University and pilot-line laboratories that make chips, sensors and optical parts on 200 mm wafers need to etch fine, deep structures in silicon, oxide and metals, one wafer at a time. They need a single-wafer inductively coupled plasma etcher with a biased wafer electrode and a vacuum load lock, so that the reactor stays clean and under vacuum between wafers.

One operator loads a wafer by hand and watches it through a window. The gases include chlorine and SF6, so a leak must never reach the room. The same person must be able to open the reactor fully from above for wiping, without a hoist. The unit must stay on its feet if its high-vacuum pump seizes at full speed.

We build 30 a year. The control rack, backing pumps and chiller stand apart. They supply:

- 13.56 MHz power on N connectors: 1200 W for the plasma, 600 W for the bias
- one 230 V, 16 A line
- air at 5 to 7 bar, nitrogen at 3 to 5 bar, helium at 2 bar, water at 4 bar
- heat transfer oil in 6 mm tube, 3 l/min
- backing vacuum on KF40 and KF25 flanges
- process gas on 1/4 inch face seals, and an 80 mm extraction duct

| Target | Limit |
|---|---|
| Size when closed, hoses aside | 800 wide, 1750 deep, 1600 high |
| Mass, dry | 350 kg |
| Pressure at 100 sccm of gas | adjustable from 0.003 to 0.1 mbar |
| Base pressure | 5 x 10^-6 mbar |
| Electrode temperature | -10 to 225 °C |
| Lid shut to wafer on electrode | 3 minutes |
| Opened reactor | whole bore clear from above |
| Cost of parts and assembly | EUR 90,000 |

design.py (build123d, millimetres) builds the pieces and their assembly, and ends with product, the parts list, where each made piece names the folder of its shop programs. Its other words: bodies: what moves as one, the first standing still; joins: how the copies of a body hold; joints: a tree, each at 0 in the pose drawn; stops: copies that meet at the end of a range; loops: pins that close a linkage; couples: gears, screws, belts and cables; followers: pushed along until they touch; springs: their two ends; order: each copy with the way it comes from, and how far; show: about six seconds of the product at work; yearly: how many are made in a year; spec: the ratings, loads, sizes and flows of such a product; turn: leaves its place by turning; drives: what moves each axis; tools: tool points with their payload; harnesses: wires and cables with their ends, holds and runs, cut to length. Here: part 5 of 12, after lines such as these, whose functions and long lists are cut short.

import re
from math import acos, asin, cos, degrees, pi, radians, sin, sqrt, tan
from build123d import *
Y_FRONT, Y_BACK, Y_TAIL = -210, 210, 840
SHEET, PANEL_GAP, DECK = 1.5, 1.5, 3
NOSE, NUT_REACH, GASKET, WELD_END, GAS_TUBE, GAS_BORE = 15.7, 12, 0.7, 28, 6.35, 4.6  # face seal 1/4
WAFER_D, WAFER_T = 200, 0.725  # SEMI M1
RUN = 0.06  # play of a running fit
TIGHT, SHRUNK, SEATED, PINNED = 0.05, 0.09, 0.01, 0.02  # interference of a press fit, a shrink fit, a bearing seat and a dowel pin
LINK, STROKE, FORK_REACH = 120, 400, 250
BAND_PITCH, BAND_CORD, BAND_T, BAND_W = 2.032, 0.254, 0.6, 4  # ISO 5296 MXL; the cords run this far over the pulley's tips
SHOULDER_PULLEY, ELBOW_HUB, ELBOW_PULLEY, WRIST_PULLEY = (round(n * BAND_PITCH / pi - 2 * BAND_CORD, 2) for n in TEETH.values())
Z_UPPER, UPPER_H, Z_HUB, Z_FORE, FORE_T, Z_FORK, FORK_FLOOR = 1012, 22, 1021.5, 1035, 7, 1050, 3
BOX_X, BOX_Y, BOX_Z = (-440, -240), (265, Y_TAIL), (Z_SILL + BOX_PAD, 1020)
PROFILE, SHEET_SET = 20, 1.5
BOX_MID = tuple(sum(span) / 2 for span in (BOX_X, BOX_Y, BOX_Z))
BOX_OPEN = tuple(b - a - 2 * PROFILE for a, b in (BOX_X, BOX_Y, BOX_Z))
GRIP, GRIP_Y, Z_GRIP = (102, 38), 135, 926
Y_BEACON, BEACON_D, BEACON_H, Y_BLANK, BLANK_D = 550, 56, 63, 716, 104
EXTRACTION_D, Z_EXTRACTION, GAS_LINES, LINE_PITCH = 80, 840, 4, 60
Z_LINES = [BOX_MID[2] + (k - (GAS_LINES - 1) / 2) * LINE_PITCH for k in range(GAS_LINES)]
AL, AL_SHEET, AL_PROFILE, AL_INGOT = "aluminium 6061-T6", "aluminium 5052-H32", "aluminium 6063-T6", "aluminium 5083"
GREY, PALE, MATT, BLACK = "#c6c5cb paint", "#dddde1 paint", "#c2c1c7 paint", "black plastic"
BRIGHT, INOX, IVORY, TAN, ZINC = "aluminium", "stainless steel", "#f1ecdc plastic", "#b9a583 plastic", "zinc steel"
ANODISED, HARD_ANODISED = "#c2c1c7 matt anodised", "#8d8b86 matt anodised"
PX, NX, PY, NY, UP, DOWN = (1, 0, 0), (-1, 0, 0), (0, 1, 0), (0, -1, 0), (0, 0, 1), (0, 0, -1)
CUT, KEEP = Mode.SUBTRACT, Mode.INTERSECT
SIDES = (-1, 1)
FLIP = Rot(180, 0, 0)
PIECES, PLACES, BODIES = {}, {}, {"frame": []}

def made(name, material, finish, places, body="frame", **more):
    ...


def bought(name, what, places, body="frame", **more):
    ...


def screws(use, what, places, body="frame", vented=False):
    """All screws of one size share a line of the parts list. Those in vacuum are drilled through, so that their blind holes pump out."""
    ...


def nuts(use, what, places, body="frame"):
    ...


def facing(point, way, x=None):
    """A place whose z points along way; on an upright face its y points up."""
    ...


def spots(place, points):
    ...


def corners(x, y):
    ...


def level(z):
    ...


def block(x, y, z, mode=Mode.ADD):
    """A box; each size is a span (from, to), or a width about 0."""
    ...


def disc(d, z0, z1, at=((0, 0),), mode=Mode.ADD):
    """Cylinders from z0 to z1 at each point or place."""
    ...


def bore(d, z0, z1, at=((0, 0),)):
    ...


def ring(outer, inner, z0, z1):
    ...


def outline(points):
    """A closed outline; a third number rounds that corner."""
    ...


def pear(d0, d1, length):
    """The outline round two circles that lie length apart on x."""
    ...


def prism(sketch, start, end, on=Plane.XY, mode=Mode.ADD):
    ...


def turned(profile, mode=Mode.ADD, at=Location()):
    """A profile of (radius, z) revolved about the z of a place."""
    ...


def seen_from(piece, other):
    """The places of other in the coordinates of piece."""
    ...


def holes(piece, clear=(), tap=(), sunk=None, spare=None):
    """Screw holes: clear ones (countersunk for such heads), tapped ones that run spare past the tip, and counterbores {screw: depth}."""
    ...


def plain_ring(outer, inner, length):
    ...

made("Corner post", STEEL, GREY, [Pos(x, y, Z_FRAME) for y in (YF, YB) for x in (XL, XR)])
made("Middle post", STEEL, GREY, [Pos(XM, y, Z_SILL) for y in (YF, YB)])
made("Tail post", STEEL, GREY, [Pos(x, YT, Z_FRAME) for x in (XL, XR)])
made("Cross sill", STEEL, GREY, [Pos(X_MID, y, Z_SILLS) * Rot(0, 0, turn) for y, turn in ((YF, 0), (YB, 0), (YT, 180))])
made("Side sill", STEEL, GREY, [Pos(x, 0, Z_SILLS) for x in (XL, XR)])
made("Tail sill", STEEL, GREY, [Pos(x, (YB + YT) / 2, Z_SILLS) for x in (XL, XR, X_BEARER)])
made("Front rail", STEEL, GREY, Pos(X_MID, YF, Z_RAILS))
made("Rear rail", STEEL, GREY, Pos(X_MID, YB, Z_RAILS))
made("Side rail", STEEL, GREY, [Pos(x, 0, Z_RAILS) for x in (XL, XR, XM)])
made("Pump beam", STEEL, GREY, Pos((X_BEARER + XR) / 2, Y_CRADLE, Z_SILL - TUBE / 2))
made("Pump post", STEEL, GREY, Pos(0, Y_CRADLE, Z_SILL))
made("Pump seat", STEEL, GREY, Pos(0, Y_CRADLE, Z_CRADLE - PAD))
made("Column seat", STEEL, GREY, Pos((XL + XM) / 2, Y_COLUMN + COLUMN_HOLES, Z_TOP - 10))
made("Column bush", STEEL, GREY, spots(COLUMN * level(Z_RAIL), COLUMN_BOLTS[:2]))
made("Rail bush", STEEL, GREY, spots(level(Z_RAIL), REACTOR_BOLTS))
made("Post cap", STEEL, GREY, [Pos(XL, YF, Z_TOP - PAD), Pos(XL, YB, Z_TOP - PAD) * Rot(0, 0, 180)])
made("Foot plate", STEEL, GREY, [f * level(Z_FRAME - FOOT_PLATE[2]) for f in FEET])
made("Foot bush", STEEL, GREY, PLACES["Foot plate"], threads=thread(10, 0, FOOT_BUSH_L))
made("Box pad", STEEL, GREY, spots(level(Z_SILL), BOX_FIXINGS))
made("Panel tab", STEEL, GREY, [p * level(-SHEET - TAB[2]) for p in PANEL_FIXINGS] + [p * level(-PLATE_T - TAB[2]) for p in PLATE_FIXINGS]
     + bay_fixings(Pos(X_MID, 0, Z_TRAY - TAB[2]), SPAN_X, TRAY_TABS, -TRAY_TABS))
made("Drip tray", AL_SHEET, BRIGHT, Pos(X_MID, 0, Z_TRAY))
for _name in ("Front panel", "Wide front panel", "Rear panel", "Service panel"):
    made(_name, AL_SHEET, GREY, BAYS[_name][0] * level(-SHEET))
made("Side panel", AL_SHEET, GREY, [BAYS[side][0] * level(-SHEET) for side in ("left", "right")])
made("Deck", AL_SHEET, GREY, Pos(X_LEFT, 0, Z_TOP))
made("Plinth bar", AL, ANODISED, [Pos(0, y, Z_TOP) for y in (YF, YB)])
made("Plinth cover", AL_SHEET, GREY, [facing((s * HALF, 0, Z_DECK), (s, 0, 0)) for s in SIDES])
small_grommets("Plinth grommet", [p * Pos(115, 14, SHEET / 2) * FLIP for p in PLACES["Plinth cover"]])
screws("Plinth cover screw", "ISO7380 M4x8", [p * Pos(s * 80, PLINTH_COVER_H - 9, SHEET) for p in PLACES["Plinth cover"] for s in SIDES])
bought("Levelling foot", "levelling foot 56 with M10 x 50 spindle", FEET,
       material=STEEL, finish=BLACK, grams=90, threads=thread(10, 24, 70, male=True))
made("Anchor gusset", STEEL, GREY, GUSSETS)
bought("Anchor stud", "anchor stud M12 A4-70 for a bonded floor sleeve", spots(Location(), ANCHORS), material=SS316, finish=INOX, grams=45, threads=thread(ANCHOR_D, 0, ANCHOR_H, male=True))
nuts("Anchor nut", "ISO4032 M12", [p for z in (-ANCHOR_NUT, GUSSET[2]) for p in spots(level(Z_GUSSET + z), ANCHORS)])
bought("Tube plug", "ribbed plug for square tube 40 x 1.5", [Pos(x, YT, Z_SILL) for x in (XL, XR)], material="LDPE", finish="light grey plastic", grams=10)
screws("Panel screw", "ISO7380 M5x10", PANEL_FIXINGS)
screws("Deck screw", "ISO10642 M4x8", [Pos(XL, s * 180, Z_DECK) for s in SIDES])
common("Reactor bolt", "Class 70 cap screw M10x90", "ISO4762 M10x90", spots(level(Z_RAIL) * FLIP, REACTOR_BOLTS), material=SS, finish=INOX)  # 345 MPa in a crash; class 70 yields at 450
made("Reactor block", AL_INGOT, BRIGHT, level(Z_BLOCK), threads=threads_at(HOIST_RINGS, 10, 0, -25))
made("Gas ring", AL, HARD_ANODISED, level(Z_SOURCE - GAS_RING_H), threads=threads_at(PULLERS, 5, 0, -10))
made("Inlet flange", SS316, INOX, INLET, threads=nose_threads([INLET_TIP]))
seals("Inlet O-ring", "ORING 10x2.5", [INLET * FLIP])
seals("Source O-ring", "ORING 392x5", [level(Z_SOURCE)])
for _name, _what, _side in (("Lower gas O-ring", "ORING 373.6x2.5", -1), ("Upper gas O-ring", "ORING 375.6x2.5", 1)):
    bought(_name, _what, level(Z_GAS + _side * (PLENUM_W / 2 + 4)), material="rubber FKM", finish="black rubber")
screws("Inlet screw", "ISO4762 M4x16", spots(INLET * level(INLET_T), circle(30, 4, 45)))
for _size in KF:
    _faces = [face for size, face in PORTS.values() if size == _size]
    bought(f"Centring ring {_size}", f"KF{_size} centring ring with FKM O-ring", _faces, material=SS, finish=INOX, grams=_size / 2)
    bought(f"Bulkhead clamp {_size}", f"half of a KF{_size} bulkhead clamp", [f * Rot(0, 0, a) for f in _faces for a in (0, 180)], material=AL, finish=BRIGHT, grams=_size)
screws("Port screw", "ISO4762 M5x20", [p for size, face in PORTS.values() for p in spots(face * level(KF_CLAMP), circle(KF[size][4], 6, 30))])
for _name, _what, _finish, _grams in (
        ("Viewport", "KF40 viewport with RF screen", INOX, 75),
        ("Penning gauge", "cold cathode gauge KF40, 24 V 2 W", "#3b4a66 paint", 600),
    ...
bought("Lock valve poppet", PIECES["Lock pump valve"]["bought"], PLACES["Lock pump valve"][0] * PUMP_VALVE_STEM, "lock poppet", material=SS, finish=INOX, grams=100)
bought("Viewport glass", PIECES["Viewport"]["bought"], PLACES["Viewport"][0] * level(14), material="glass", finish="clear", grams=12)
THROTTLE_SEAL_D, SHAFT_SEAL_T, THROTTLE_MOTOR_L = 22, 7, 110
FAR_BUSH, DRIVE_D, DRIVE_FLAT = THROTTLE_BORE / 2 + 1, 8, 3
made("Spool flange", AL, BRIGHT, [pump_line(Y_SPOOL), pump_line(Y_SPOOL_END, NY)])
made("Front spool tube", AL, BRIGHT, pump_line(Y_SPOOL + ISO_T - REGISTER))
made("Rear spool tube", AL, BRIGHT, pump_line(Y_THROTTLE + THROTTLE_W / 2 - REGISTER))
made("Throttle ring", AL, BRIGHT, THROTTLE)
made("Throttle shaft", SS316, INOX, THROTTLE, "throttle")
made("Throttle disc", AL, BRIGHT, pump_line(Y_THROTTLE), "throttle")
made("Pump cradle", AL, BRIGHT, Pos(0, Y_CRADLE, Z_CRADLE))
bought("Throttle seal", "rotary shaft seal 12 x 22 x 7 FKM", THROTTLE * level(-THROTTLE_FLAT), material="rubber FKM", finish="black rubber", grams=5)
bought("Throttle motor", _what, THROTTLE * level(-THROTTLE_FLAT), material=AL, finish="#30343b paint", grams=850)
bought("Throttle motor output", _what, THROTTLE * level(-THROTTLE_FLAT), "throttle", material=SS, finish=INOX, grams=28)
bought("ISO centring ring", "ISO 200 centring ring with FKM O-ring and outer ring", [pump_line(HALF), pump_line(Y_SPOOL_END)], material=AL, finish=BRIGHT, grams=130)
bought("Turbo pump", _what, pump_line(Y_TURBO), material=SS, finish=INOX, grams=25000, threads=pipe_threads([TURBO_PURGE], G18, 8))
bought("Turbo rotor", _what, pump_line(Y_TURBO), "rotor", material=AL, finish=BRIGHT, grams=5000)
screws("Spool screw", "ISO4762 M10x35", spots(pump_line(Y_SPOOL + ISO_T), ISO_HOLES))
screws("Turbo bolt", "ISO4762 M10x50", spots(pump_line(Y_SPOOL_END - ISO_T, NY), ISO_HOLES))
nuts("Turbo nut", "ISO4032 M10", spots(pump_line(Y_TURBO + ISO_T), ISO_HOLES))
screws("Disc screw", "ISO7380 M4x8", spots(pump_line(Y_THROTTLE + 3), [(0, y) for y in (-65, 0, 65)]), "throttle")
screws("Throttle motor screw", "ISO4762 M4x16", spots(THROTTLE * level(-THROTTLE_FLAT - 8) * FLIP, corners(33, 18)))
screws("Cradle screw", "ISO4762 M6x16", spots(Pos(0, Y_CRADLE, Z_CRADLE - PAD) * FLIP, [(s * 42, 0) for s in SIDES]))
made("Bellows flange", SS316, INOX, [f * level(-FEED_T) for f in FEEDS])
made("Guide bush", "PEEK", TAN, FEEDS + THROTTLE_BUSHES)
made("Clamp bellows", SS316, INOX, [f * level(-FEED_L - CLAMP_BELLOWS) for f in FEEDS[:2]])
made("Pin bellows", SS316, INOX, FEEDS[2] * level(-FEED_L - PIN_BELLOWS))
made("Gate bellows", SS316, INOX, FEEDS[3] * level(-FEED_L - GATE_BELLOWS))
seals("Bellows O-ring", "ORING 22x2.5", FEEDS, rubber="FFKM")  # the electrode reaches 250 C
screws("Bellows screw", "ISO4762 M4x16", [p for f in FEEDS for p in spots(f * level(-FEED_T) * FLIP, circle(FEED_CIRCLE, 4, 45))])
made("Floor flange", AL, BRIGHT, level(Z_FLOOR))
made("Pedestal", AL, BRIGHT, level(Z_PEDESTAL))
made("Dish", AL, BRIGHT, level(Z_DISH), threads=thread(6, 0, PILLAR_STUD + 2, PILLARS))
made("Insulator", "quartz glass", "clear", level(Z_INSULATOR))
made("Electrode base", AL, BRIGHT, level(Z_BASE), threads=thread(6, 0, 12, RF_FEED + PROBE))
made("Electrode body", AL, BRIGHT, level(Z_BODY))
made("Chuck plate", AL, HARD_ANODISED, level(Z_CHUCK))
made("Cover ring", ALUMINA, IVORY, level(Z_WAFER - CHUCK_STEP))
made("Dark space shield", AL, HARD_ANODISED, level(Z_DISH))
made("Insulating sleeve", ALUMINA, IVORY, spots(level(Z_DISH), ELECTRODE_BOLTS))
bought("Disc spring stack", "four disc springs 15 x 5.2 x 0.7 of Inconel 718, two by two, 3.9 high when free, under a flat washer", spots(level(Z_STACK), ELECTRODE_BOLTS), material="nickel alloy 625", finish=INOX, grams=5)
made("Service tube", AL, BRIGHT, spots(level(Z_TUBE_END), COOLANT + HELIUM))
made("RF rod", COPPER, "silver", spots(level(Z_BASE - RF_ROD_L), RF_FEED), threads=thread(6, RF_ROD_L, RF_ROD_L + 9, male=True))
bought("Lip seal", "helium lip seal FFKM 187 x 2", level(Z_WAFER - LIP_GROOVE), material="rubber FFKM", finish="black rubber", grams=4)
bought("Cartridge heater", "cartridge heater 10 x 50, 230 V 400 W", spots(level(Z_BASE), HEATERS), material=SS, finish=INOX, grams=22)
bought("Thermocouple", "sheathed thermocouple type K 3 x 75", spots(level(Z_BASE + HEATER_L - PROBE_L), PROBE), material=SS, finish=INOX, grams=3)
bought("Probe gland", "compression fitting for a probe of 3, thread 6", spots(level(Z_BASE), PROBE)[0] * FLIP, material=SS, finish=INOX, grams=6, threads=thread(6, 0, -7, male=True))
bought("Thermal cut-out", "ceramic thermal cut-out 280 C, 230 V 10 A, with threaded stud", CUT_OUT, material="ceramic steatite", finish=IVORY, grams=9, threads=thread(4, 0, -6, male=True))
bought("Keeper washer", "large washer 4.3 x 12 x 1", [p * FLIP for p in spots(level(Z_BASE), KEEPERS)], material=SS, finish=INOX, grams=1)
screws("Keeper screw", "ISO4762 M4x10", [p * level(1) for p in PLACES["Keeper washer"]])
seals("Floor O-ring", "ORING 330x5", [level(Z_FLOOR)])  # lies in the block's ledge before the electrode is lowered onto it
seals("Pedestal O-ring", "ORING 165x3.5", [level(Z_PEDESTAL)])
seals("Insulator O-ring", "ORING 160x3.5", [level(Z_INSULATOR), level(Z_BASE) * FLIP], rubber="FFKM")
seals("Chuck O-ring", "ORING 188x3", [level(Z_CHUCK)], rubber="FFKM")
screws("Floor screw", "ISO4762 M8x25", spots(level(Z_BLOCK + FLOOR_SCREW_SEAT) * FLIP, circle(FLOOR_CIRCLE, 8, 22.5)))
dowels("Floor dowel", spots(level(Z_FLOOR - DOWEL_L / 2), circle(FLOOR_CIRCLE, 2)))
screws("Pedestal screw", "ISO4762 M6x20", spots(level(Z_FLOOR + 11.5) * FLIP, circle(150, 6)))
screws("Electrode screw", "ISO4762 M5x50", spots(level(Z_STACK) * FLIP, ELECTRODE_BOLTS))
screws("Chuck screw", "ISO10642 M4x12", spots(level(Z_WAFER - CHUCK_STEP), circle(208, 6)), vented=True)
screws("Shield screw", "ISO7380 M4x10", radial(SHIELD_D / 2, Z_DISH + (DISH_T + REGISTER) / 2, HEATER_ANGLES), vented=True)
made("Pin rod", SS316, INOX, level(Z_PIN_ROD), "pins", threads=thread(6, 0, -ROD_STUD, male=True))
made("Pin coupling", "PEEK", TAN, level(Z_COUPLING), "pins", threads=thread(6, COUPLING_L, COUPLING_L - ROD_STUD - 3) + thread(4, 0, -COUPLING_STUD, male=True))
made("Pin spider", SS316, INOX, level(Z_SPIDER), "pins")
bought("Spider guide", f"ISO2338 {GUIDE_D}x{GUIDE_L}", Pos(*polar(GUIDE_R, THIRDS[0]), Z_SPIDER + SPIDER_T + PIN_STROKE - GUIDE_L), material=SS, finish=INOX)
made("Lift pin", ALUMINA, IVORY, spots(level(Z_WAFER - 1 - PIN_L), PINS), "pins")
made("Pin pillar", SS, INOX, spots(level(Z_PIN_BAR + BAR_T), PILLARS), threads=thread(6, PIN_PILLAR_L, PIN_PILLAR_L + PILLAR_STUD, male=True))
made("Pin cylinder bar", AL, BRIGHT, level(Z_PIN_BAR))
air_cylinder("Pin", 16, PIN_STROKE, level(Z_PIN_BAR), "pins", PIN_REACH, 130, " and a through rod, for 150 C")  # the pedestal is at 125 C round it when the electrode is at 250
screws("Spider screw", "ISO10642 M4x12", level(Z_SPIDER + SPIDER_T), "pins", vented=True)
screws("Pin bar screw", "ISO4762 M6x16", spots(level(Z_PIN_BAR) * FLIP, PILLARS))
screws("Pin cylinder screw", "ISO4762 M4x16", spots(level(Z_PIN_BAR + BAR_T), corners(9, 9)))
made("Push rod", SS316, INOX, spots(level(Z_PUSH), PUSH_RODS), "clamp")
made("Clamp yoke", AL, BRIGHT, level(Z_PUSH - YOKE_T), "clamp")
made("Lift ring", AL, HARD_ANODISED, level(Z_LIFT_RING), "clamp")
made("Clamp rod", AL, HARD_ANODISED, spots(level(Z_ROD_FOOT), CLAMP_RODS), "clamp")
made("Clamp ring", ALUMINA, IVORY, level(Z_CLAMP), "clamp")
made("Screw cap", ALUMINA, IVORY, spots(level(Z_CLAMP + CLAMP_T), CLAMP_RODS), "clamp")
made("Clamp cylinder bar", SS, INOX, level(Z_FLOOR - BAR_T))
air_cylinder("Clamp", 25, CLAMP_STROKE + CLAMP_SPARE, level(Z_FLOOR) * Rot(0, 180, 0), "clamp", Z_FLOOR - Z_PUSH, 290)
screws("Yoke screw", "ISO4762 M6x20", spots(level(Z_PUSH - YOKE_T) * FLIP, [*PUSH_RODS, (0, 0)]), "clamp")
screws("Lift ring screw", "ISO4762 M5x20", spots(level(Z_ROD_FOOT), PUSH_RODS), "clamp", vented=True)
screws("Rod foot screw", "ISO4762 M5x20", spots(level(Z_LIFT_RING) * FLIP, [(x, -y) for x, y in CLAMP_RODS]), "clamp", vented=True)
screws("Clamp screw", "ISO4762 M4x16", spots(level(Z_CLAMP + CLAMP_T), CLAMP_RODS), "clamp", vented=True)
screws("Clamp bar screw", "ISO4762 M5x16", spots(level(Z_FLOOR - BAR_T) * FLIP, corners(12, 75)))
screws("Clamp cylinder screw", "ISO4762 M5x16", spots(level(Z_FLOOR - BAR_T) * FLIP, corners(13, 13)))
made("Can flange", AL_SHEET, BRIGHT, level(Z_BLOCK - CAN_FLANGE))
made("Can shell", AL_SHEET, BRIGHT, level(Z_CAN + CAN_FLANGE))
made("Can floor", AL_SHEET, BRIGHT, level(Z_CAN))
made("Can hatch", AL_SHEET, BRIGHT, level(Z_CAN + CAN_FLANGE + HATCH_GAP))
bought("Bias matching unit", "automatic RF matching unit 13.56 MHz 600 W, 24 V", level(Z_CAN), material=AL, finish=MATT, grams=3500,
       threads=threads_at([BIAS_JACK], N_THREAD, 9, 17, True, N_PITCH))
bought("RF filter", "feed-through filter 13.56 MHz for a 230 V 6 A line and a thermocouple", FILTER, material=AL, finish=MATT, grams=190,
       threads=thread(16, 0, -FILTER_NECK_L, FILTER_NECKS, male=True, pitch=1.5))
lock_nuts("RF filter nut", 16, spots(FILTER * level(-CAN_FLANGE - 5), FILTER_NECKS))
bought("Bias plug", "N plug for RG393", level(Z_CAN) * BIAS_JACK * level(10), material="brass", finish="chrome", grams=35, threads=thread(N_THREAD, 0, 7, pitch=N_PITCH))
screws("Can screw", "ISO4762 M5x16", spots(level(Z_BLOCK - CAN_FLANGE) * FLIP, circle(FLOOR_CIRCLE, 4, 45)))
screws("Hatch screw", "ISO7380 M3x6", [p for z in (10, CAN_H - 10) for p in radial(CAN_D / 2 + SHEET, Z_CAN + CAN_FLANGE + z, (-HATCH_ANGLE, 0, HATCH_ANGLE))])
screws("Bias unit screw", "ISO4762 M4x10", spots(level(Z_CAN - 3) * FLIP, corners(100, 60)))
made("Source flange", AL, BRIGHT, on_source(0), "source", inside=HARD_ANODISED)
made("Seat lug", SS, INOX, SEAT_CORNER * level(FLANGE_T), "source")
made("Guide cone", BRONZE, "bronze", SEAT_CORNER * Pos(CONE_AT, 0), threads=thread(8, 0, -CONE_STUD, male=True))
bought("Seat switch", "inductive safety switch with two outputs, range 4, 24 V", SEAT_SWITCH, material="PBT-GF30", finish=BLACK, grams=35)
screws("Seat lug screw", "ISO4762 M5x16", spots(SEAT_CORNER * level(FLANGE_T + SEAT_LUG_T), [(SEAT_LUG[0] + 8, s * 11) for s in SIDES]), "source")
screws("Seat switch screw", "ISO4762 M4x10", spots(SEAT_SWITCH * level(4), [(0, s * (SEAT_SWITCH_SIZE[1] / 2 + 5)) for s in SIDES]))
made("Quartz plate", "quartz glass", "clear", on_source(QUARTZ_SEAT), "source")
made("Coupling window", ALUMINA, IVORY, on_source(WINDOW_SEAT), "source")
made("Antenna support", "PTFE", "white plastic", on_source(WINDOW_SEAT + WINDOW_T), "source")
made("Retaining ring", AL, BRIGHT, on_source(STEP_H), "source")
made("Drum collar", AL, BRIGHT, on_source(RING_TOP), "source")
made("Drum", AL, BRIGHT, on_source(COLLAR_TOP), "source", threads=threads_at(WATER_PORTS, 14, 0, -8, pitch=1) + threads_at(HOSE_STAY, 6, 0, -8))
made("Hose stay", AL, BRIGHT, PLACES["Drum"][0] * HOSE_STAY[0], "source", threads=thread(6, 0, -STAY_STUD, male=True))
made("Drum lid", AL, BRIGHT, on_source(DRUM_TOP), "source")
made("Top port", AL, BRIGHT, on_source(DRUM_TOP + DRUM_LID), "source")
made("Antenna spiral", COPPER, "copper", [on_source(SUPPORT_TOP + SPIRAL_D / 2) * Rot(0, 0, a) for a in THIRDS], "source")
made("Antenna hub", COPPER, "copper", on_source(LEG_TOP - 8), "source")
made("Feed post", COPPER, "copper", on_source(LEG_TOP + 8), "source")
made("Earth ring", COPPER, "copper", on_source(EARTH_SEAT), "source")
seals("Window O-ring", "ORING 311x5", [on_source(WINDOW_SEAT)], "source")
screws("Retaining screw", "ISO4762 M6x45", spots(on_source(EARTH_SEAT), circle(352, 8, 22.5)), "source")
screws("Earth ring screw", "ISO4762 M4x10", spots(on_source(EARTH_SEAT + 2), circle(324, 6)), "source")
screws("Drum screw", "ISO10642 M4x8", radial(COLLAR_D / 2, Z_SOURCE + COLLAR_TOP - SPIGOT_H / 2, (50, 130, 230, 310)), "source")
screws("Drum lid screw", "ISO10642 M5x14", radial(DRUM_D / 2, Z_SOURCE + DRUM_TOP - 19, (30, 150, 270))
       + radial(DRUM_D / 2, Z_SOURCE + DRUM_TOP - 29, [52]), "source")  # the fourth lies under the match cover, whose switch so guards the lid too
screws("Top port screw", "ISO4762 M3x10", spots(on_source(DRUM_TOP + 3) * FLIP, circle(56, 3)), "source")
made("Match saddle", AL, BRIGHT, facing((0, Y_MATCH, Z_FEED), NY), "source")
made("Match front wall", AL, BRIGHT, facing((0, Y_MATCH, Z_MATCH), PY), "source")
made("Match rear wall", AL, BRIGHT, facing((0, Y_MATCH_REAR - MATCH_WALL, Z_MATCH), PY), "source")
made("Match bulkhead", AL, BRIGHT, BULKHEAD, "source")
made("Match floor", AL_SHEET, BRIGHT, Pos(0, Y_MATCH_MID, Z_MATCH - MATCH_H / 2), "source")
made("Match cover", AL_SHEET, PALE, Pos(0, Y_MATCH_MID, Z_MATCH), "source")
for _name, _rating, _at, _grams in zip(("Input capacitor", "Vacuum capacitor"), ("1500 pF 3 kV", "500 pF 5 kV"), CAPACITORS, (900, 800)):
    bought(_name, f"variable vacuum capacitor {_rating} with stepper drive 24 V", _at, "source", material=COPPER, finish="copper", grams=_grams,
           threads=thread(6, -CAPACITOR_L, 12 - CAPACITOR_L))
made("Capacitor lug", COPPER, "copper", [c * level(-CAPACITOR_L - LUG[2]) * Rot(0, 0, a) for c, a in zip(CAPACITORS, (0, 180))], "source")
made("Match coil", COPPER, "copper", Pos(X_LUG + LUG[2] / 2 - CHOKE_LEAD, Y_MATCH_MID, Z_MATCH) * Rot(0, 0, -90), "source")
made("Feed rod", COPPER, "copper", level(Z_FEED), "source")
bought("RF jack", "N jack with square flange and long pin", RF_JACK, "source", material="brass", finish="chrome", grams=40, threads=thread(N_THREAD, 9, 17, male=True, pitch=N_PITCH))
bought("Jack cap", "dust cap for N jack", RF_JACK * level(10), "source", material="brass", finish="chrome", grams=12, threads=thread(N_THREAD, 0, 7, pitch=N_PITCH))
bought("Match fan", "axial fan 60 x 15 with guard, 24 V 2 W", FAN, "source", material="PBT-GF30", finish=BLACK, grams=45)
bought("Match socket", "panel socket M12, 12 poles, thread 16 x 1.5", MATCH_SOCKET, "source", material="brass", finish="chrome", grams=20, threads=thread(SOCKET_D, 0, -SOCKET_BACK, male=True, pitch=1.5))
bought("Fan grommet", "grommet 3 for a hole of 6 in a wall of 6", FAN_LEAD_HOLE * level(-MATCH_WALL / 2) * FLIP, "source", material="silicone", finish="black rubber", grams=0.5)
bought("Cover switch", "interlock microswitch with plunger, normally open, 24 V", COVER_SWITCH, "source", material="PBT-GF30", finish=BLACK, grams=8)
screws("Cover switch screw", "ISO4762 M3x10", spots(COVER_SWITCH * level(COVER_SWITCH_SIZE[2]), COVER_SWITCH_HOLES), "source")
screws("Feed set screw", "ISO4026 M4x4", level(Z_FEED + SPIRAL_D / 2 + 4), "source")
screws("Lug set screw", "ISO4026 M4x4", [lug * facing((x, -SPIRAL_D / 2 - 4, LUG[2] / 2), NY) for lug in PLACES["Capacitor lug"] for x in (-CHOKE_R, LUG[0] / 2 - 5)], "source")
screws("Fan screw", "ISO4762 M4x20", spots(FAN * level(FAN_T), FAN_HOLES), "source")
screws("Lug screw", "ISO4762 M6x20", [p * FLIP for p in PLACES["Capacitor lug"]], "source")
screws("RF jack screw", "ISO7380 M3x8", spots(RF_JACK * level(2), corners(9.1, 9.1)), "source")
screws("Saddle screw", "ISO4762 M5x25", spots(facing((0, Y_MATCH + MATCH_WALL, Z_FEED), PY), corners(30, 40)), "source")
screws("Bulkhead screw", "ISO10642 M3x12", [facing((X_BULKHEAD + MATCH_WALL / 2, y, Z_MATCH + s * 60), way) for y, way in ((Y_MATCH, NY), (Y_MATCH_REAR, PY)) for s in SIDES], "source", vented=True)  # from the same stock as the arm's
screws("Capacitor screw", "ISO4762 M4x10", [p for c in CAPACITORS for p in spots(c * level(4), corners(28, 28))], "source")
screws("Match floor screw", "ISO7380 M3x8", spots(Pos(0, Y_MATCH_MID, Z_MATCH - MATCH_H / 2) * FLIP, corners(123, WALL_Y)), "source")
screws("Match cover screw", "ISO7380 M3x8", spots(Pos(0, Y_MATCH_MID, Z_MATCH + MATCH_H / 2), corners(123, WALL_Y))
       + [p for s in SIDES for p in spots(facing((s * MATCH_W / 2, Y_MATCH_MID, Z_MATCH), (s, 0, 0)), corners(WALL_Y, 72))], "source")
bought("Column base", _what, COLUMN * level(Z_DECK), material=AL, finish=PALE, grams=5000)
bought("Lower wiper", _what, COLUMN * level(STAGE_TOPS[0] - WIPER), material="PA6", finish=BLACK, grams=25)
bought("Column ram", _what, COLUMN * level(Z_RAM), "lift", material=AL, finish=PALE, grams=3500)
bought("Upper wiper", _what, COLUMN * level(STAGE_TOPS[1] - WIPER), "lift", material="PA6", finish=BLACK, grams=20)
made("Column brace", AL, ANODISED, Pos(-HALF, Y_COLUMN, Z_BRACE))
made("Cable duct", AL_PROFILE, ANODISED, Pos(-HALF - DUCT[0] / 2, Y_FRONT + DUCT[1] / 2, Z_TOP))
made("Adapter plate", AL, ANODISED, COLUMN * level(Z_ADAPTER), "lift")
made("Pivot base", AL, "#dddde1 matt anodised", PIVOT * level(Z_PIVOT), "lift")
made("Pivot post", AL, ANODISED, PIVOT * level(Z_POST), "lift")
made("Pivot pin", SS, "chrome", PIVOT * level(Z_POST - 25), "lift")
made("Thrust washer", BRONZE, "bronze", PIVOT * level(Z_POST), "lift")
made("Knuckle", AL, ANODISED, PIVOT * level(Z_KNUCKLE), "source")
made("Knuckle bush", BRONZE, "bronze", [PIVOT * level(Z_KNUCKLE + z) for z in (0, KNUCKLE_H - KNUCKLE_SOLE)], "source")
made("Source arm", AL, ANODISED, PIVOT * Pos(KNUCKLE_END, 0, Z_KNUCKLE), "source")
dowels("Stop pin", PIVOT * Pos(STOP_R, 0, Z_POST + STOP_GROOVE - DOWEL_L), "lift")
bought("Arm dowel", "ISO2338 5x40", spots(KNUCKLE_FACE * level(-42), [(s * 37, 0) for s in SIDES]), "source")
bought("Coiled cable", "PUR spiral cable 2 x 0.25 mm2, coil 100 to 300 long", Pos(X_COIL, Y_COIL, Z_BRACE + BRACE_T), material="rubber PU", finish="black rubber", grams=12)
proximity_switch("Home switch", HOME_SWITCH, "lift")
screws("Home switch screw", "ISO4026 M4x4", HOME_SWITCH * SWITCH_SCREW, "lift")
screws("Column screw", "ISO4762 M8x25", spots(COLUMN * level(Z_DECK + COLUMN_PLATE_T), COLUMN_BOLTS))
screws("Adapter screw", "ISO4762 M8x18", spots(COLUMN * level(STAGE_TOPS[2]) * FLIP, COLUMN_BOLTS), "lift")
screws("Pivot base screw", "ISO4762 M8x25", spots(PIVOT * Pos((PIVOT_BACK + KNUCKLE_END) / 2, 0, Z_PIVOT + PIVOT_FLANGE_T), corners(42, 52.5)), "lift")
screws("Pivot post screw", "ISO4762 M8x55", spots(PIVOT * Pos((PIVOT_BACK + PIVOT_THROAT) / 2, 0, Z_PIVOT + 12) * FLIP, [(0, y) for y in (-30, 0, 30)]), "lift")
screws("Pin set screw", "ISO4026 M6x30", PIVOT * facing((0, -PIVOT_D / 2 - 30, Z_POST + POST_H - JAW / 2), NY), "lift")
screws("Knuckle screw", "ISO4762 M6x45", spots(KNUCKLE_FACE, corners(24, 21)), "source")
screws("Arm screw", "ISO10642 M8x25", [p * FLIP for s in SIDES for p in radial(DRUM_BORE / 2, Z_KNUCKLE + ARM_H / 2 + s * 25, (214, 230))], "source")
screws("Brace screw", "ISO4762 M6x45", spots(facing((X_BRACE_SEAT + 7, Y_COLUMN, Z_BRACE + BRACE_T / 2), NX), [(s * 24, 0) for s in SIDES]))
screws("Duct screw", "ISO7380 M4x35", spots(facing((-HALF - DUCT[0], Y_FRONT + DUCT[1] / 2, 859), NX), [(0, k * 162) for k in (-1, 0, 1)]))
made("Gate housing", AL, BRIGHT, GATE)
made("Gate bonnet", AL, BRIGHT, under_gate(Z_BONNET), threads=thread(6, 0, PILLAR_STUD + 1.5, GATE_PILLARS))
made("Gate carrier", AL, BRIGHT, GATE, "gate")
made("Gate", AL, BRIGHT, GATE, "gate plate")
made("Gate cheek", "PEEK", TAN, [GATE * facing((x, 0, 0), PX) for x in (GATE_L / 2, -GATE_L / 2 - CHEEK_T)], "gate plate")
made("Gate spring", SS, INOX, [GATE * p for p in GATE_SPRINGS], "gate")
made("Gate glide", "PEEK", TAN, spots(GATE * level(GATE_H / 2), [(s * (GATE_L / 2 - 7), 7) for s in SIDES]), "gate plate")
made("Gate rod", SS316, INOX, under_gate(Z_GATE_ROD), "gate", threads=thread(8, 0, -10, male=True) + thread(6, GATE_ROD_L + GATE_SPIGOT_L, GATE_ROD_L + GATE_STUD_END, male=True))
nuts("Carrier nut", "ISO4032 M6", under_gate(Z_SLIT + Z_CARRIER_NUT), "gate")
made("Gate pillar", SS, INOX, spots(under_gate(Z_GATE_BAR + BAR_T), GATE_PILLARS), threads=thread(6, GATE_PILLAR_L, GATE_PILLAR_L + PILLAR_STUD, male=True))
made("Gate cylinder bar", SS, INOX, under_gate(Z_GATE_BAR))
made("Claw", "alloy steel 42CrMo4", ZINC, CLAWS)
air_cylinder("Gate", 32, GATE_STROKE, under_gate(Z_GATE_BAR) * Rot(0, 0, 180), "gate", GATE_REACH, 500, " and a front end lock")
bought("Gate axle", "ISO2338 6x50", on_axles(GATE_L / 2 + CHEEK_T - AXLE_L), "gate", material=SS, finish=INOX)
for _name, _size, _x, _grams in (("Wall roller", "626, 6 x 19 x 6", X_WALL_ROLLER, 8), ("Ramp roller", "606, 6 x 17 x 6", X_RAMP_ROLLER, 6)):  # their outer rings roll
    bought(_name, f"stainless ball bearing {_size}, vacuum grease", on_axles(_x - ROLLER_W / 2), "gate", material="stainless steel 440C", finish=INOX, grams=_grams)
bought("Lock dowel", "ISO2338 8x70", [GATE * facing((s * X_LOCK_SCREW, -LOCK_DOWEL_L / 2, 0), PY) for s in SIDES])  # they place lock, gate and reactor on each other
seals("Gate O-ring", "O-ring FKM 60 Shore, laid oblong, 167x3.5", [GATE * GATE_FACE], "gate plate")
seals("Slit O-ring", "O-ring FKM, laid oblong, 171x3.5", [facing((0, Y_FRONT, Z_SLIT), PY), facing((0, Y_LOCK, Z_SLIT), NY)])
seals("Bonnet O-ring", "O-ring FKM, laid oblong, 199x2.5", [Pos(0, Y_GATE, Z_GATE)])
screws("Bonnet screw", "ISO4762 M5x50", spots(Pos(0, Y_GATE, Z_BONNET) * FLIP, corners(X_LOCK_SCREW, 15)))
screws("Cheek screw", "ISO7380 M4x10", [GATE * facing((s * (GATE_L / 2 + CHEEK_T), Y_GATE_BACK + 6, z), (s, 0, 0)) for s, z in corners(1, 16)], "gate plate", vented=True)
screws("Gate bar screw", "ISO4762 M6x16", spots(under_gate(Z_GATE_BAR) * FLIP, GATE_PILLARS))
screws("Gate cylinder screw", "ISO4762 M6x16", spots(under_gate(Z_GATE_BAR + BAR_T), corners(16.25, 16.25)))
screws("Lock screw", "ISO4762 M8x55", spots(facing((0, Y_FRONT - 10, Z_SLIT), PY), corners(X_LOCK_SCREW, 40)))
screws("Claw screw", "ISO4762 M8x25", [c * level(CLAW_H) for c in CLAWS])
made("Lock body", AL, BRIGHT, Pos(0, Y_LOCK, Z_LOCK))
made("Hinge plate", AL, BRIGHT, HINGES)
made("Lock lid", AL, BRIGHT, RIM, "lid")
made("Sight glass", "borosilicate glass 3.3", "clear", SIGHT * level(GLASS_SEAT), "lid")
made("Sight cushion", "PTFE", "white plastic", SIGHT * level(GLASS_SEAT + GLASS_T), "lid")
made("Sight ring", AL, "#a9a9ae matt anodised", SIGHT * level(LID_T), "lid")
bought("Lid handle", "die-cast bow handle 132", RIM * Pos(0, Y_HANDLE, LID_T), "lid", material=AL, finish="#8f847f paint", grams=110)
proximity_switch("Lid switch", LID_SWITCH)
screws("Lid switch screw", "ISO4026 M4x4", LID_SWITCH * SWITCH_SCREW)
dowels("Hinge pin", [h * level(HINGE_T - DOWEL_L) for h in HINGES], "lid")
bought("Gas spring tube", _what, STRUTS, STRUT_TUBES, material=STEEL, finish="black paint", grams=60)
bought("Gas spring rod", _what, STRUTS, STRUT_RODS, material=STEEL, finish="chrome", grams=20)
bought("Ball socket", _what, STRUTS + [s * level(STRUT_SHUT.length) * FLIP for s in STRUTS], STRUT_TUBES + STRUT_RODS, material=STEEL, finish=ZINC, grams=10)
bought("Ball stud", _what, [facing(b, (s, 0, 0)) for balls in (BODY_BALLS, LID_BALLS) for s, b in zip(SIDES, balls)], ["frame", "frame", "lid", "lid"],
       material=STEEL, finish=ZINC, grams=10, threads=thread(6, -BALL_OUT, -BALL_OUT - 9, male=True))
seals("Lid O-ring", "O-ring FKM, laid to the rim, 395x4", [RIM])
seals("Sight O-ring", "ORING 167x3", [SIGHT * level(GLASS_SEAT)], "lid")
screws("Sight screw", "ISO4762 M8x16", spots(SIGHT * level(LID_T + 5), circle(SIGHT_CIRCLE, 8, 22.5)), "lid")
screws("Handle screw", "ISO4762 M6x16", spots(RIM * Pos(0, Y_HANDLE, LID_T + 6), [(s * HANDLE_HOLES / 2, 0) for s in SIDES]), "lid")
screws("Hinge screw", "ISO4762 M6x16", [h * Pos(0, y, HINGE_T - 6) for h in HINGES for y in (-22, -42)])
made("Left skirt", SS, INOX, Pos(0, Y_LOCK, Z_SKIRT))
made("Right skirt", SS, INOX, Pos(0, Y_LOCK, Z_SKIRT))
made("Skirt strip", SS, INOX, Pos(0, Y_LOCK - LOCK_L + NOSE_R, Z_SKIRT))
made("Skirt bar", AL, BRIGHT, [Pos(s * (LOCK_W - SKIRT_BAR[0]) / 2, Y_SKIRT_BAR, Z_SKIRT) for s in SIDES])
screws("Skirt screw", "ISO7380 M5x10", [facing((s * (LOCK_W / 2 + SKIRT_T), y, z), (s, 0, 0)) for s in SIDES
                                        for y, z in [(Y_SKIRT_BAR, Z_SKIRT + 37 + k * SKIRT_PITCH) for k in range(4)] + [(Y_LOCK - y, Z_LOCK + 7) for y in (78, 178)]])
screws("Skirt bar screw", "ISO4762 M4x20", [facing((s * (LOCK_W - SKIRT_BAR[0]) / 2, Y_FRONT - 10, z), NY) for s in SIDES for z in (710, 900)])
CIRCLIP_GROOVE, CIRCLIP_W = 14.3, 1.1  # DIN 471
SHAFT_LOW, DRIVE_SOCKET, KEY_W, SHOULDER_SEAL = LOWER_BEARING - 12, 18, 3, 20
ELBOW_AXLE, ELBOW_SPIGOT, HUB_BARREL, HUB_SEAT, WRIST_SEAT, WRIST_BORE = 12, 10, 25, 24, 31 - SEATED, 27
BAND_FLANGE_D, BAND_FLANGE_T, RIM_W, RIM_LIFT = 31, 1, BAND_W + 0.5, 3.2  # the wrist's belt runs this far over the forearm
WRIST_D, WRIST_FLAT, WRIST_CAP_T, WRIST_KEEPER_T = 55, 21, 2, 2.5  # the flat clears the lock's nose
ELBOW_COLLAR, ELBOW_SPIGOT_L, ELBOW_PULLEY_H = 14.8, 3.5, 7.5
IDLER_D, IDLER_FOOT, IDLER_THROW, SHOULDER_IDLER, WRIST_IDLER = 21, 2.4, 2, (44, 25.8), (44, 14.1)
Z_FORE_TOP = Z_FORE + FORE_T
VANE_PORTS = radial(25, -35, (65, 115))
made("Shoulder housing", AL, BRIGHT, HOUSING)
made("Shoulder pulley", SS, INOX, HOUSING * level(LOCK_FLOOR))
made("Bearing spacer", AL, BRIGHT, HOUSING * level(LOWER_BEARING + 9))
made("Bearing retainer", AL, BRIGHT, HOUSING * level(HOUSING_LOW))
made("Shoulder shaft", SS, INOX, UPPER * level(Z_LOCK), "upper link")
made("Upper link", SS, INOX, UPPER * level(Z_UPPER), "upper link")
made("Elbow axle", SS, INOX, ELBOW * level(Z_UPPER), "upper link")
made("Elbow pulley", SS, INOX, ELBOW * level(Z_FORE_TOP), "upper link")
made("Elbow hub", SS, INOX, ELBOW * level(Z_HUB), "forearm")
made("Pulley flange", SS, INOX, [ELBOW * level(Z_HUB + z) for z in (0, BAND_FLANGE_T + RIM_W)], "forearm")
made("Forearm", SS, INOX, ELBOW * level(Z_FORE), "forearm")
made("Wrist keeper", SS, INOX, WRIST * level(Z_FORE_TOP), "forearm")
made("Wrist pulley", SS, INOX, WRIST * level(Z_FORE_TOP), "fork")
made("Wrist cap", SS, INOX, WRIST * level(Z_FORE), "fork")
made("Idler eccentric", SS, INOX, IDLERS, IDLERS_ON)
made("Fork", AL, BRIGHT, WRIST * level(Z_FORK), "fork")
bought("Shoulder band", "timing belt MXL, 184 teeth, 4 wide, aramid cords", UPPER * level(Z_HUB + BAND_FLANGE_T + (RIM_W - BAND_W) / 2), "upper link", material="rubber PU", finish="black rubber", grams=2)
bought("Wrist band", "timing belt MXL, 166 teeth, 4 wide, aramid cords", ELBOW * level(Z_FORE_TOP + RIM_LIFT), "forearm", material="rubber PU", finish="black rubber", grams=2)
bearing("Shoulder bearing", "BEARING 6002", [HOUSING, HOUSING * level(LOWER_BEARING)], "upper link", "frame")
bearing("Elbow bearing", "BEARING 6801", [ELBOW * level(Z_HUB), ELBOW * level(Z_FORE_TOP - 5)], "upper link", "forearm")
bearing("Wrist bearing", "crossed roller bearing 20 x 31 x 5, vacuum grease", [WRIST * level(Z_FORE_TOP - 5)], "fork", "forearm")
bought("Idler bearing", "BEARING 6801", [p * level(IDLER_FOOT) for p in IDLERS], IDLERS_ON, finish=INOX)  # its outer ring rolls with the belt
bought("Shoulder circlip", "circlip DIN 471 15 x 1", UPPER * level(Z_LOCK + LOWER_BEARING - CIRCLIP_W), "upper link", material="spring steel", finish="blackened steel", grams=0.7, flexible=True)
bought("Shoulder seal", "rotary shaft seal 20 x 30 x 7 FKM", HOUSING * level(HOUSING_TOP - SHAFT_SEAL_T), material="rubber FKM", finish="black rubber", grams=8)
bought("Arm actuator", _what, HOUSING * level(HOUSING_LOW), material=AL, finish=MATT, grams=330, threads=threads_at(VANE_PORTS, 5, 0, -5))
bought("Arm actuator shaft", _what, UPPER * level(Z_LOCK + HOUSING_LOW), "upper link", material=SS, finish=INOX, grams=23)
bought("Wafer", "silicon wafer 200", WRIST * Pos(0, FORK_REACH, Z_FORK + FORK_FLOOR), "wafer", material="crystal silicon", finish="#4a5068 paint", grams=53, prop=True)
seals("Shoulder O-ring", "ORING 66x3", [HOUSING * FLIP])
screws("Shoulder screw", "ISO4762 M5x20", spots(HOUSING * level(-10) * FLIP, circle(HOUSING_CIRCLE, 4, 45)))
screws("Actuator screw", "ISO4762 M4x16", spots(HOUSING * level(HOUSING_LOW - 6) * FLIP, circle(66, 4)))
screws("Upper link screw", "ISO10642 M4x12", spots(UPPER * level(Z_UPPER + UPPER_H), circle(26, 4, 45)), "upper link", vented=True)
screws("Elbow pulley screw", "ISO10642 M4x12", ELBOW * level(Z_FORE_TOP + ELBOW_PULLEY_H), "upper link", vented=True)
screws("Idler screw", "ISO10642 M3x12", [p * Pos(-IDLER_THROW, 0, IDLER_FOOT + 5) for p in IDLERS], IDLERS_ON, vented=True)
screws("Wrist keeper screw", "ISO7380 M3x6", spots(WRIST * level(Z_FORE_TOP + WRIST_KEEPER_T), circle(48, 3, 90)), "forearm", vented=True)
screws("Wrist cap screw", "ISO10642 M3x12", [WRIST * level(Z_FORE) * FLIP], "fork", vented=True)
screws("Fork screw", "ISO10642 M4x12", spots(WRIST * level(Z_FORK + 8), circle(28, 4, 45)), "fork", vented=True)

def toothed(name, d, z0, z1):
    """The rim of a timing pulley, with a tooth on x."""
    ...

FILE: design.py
def make_elbow_pulley():
    """Its screw clamps it on the axle's shoulder, turned so that the fork lies straight."""
    with BuildPart() as p:
        toothed("Elbow pulley", ELBOW_PULLEY, 1, ELBOW_PULLEY_H)
        disc(ELBOW_COLLAR, 0, 1)
        bore(ELBOW_SPIGOT, 0, ELBOW_SPIGOT_L + 1)
        holes("Elbow pulley", clear=["Elbow pulley screw"])
    return p.part


def make_elbow_hub():  # the bearings' seats close as it is pressed in, and are then honed back to size
    h = Z_FORE_TOP - Z_HUB
    with BuildPart() as p:
        toothed("Elbow hub", ELBOW_HUB, BAND_FLANGE_T, BAND_FLANGE_T + RIM_W)
        disc(HUB_BARREL + SHRUNK, 0, h - FORE_T)
        ring(HUB_SEAT + TIGHT, 19, 0, h)
        bore(21 - SEATED, 0, 5)
        bore(21 - SEATED, h - 5, h)
    return p.part


def make_pulley_flange():
    return plain_ring(BAND_FLANGE_D, HUB_BARREL, BAND_FLANGE_T)


def make_forearm():
    with BuildPart() as p:
        prism(pear(38, WRIST_D, LINK), 0, FORE_T)
        split(bisect_by=Plane(seen_from("Forearm", "Wrist keeper")[0] * facing((0, -WRIST_FLAT, 0), PY)))
        bore(HUB_SEAT, 0, FORE_T)
        bore(WRIST_BORE, 0, FORE_T, [(LINK, 0)])
        bore(WRIST_SEAT, FORE_T - 5, FORE_T, [(LINK, 0)])
        holes("Forearm", tap=["Wrist keeper screw", "Idler screw"], spare=4)
    return p.part


def make_wrist_keeper():
    """Holds the wrist bearing's outer ring on its shoulder."""
    with BuildPart() as p:
        ring(WRIST_D, WRIST_BORE, 0, WRIST_KEEPER_T)
        split(bisect_by=Plane(facing((0, -WRIST_FLAT, 0), PY)))
        holes("Wrist keeper", clear=["Wrist keeper screw"])
    return p.part


def make_wrist_pulley():
    """Its spigot is shorter than the bearing, so that the cap clamps the inner ring."""
    with BuildPart() as p:
        toothed("Wrist pulley", WRIST_PULLEY, RIM_LIFT, Z_FORK - Z_FORE_TOP)
        disc(24, 0, RIM_LIFT)
        disc(20 + SEATED, -4.8, 0)
        holes("Wrist pulley", tap=["Fork screw"], spare=1.5)
        holes("Wrist pulley", tap=["Wrist cap screw"], spare=4)
    return p.part


def make_wrist_cap():
    with BuildPart() as p:
        disc(24, 0, WRIST_CAP_T)
        holes("Wrist cap", clear=["Wrist cap screw"])
    return p.part


def make_fork():
    prong, gap, root, tip = 70, 48, 150, FORK_REACH + 94
    with BuildPart() as p:
        prism(outline([(21, 0), (prong, root, 30), (prong, tip, 6), (gap, tip, 3), (gap, FORK_REACH - 33, 6), (-gap, FORK_REACH - 33, 6), (-gap, tip, 3),
                       (-prong, tip, 6), (-prong, root, 30), (-21, 0)]), 0, 8)
        disc(42, 0, 8)
        block(2 * prong, (root - 10, tip), (FORK_FLOOR + 1, 8), CUT)
        bore(WAFER_D + 1, FORK_FLOOR, 8, [(0, FORK_REACH)])  # wafer pocket 201
        holes("Fork", clear=["Fork screw"])
    return p.part


def make_idler_eccentric():
    with BuildPart() as p:
        disc(ELBOW_COLLAR, 0, IDLER_FOOT)
        disc(ELBOW_AXLE + SEATED, 0, IDLER_FOOT + 5)
        bore(2, 0, IDLER_FOOT + 5, [(3.5, 0)])  # for a pin spanner
        holes("Idler eccentric", clear=["Idler screw"])
    return p.part


def make_idler_bearing():
    return plain_ring(IDLER_D, ELBOW_AXLE, 5)


def make_shoulder_circlip():
    with BuildPart() as p:
        disc(18.2, 0, 1)
        disc(4, 0, 1, lugs := [(8.6, s * 2.8) for s in SIDES])
        bore(CIRCLIP_GROOVE, 0, 1)
        bore(1.7, 0, 1, lugs)
        block((0, 12), 2, (0, 1), CUT)
    return p.part


def round_wheels(wheels):
    """The outline anticlockwise round wheels (centre, radius); one with a negative radius presses from outside."""
    runs = []
    for (a, r0), (b, r1) in zip(wheels, wheels[1:] + wheels[:1]):
        out = (b - a).normalized().rotate(Axis.Z, -degrees(acos((r0 - r1) / (b - a).length)))
        runs.append((a + out * r0, b + out * r1))
    with BuildSketch() as s:
        with BuildLine():
            for (start, finish), (onward, _) in zip(runs, runs[1:] + runs[:1]):
                Line(start, finish)
                TangentArc(finish, onward, tangent=finish - start)
        make_face()
    return s.sketch


def band(d0, d1, idler):
    back, face = (round_wheels([(Vector(), d0 / 2 + t), (Vector(LINK, 0), d1 / 2 + t), (Vector(idler), t - BAND_T - IDLER_D / 2)]) for t in (BAND_T, 0))
    with BuildPart() as p:
        prism(back - face, 0, BAND_W)
    return p.part


def make_shoulder_band():
    return band(SHOULDER_PULLEY, ELBOW_HUB, SHOULDER_IDLER)


def make_wrist_band():
    return band(ELBOW_PULLEY, WRIST_PULLEY, WRIST_IDLER)


def make_shoulder_bearing_inner_ring():
    return plain_ring(20.4, 15, 9)


def make_shoulder_bearing_outer_ring():
    return plain_ring(32, 20.4 + RUN, 9)


def make_elbow_bearing_inner_ring():
    return plain_ring(14.9, 12, 5)


def make_elbow_bearing_outer_ring():
    return plain_ring(21, 14.9 + RUN, 5)


def make_wrist_bearing_inner_ring():
    return plain_ring(25, 20, 5)


def make_wrist_bearing_outer_ring():
    return plain_ring(31, 25 + RUN, 5)


def make_shoulder_seal():
    return plain_ring(30, SHOULDER_SEAL, SHAFT_SEAL_T)


def make_arm_actuator():
    with BuildPart() as p:
        turned([(4 + RUN / 2, 0), (38, 0), (38, -6), (25, -6), (25, -50), (21, -50), (21, -75, 2), (0, -75), (0, -40), (4 + RUN / 2, -40)])
        bore(5, -5, 0, VANE_PORTS)
        holes("Arm actuator", clear=["Actuator screw"])
    return p.part


def make_arm_actuator_shaft():
    with BuildPart() as p:
        disc(DRIVE_D, -40, 18)
        block((0, 5.2), KEY_W, (3, 13))
    return p.part


def make_wafer():
    with BuildPart() as p:
        disc(WAFER_D, 0, WAFER_T)
        prism(outline([(0, WAFER_D / 2 - 1), (2, WAFER_D / 2 + 1), (-2, WAFER_D / 2 + 1)]), 0, WAFER_T, mode=CUT)  # notch
    return p.part


# ======================================================================== Gas box
AXES = (Vector(PX), Vector(PY), Vector(UP))
BOX_REACH = [(size + PROFILE) / 2 for size in BOX_OPEN]  # from the middle to the profiles' axes


def box_edges(k):
    """The four profiles along axis k; x and y of each point into the box."""
    i, j = (k + 1) % 3, (k + 2) % 3
    return [Plane(Vector(BOX_MID) + AXES[i] * a * BOX_REACH[i] + AXES[j] * b * BOX_REACH[j], AXES[i] * -a, AXES[k] * (a * b)).location for a, b in corners(1, 1)]


def box_face(k, side):
    """The inner face of the sheet on that side of the box."""
    way = AXES[k] * side
    return facing(Vector(BOX_MID) + way * (BOX_REACH[k] + PROFILE / 2 - SHEET_SET - SHEET), tuple(way))


BOX_CORNERS = [(a, b, c) for c in SIDES for a, b in corners(1, 1)]
X_DOOR, Y_BOX_FRONT, Y_BOX_REAR, Z_ROOF = BOX_X[0] + SHEET_SET, BOX_Y[0] + SHEET_SET, BOX_Y[1] - SHEET_SET, BOX_Z[1] - SHEET_SET
BRACKETS = [Pos(X_DOOR, Y_BOX_FRONT, Z_GRIP), Pos(X_DOOR, Y_BOX_REAR, Z_GRIP) * FLIP]
BEACON, BLANK = Pos(BOX_MID[0], Y_BEACON, Z_ROOF), Pos(BOX_MID[0], Y_BLANK, Z_ROOF)
EXTRACTION = facing((BOX_MID[0], Y_BOX_REAR, Z_EXTRACTION), PY)
DOOR_LIP, DOOR_LIP_PRESS, DOOR_SEAL_HEEL, DOOR_SEAL_WEB = 4.5, 0.5, 3.5, 0.7  # the seal's lip reaches behind the door, which bends it back
DOOR_SWITCH = facing((-409, Y_BOX_FRONT + SHEET, 891), NY)
FLOW_SWITCH = Pos(-273, Y_BLANK, Z_ROOF - SHEET)
ROOM_NIPPLE = facing((0, 0, -30), PX)  # reads the room through the back sheet
DOOR_MAGNET, DOOR_MAGNET_SIZE = facing((X_DOOR + SHEET, Y_BOX_FRONT + 32, DOOR_SWITCH.position.Z), PX), (16, 30, 16)  # 3 from the switch with the door shut
X_GAS_PLATE, GAS_PLATE_H = BOX_X[1] - PROFILE - 2, 360
SHOE_W, SHOE_T, SHOE_SLOTS, SHOE_SLIDE = 56, 3, [(0, s * 21) for s in SIDES], 6  # each unit has a shoe, screwed from the door's side; it slides to part the face seals
X_UNITS = X_GAS_PLATE - SHOE_T
MFC_AXIS, MFC_FEET, VALVE_FEET = 12.7, [(-34.5, -9), (34.5, 9)], [(-9, -9), (9, 9)]  # MFC foot
CLINCH_HOLE = 5.4
X_GAS, Y_MFC, MFC_L, Y_VALVE, VALVE_L, VALVE_H, MANIFOLD, UNION_REACH = X_UNITS - MFC_AXIS, 640, 124, 500, 70, 80, 16, 28.5
Y_MANIFOLD = Y_VALVE - VALVE_L / 2 - WELD_END - MANIFOLD / 2
CONTROLLERS, GAS_VALVES = ([facing((X_UNITS, y, z), NX) for z in Z_LINES] for y in (Y_MFC, Y_VALVE))
GAS_VALVES.append(facing((X_UNITS, 2 * Y_MANIFOLD - Y_VALVE, BOX_MID[2]), NX))  # shuts the mixed gas off from the reactor
# The lower lines carry argon, oxygen and SF6. The top one carries chlorine: a valve shuts it right at its inlet, and a fifth inlet flushes it with nitrogen from there on.
FEMALE_END = 25  # from a valve's middle to the tip that its nut takes
Y_INLET_VALVE, Z_PURGE = Y_BOX_REAR - UNION_REACH - FEMALE_END, Z_LINES[-1] + VALVE_L / 2 + FEMALE_END
INLET_VALVE, PURGE_VALVE = (facing((X_UNITS, Y_INLET_VALVE, z), NX) for z in (Z_LINES[-1], Z_PURGE))
FEMALE_IN, FEMALE_OUT, SIDE_TIP = facing((-FEMALE_END, 0, MFC_AXIS), PX), facing((0, -FEMALE_END, MFC_AXIS), PY), facing((0, VALVE_L / 2, MFC_AXIS), PY)
GAS_INLETS = [facing((X_GAS, Y_BOX_REAR, z), PY) for z in (*Z_LINES, Z_PURGE)]
OUTER_TIP, INNER_TIP = level(7 + NOSE), FLIP * level(UNION_REACH)
BOARD, BOARD_R, BOARD_T, STANDOFF = (110, 90), 2, 1.6, 12
BOARD_HOLES = corners(BOARD[0] / 2 - 5, BOARD[1] / 2 - 5)
BOARD_SEAT, PILOT_BANK = facing((X_GAS_PLATE, 355, 672), NX), facing((X_GAS_PLATE, 365, 462), NX)
PILOT_PITCH, PILOT_FEET = 13, [(0, s * 63) for s in SIDES]
PILOT_PORTS = [Pos(-12, k * PILOT_PITCH, 25) for k in (-1, 0, 1, 2, 3, -2, -3)]  # the four lines, main valve, chlorine inlet, purge
PILOT_FEED, PILOT_LEAD, MFC_SOCKET = facing((-23, -21, MFC_AXIS), NX), Pos(14, 51, 22), facing((46, 0, 106), PX)
BOX_AIR = facing((BOX_X[1] - SHEET_SET, 645, 376), PX)
Y_LACING, LACING_L, LACING_H, LACING_W, LACING_FOOT = 446, 280, 82, 20, 18
Y_BOX_EARTH = 310
BOX_EARTH = facing((X_GAS_PLATE, Y_BOX_EARTH, 425), NX)
BOX_GLANDS = [facing((-390, y, 595), way) for y, way in ((Y_BACK - SHEET, NY), (Y_BOX_FRONT + SHEET, PY))]


def tips(overall):
    """Inlet and outlet of a unit on the gas plate."""
    return [facing((s * overall / 2, 0, MFC_AXIS), (s, 0, 0)) for s in SIDES]


made("Box cross profile", AL_PROFILE, ANODISED, box_edges(0))
made("Box sill profile", AL_PROFILE, ANODISED, box_edges(1)[0::2])
made("Box long profile", AL_PROFILE, ANODISED, box_edges(1)[1::2])
made("Box door profile", AL_PROFILE, ANODISED, box_edges(2)[0::2])
made("Box back profile", AL_PROFILE, ANODISED, box_edges(2)[1::2])
bought("Corner connector", "three-way corner connector for profile 20",
       [Plane(Vector(BOX_MID) + Vector(a * BOX_REACH[0], b * BOX_REACH[1], c * BOX_REACH[2]), (-a, 0, 0) if a * b * c < 0 else (0, -b, 0), (0, 0, -c)).location for a, b, c in BOX_CORNERS],
       material="PA6-GF30", finish=BLACK, grams=18)
made("Box door", AL_SHEET, PALE, box_face(0, -1))
made("Box back sheet", AL_SHEET, GREY, box_face(0, 1))
made("Box front sheet", AL_SHEET, GREY, box_face(1, -1))
made("Box rear sheet", AL_SHEET, GREY, box_face(1, 1))
made("Box floor", AL_SHEET, GREY, box_face(2, -1))
made("Box roof", AL_SHEET, "#5a5559 paint", box_face(2, 1))
made("Door bracket", AL, BRIGHT, BRACKETS)
made("Roof blank", AL, BRIGHT, BLANK)
made("Extraction spigot", AL, BRIGHT, EXTRACTION)
made("Gas plate", AL_SHEET, BRIGHT, facing((X_GAS_PLATE + 2, BOX_MID[1], BOX_MID[2]), NX))
made("Lacing bar", AL_SHEET, BRIGHT, facing((X_GAS_PLATE, Y_LACING, BOX_MID[2]), NX, UP))

screws("Lacing bar screw", "ISO7380 M3x8", spots(PLACES["Lacing bar"][0] * level(SHEET), [(s * (LACING_L / 2 + LACING_FOOT - 6), 0) for s in SIDES]))
nuts("Lacing bar nut", "ISO4032 M3", [p * level(-SHEET - 2) * FLIP for p in PLACES["Lacing bar screw"]])
bought("Door seal", "lip seal for a slot of 1.7, three lengths with vulcanised corners", PLACES["Box door"], material="rubber EPDM", finish="black rubber", grams=45)
bought("Door grip", "snap-in recessed grip 102 x 38", [facing((X_DOOR, BOX_MID[1] + s * GRIP_Y, Z_GRIP), NX) for s in SIDES], material="ABS", finish="#4b4850 plastic", grams=20)
_what = "amber LED beacon 24 V 1 W with M22 stem and nut"
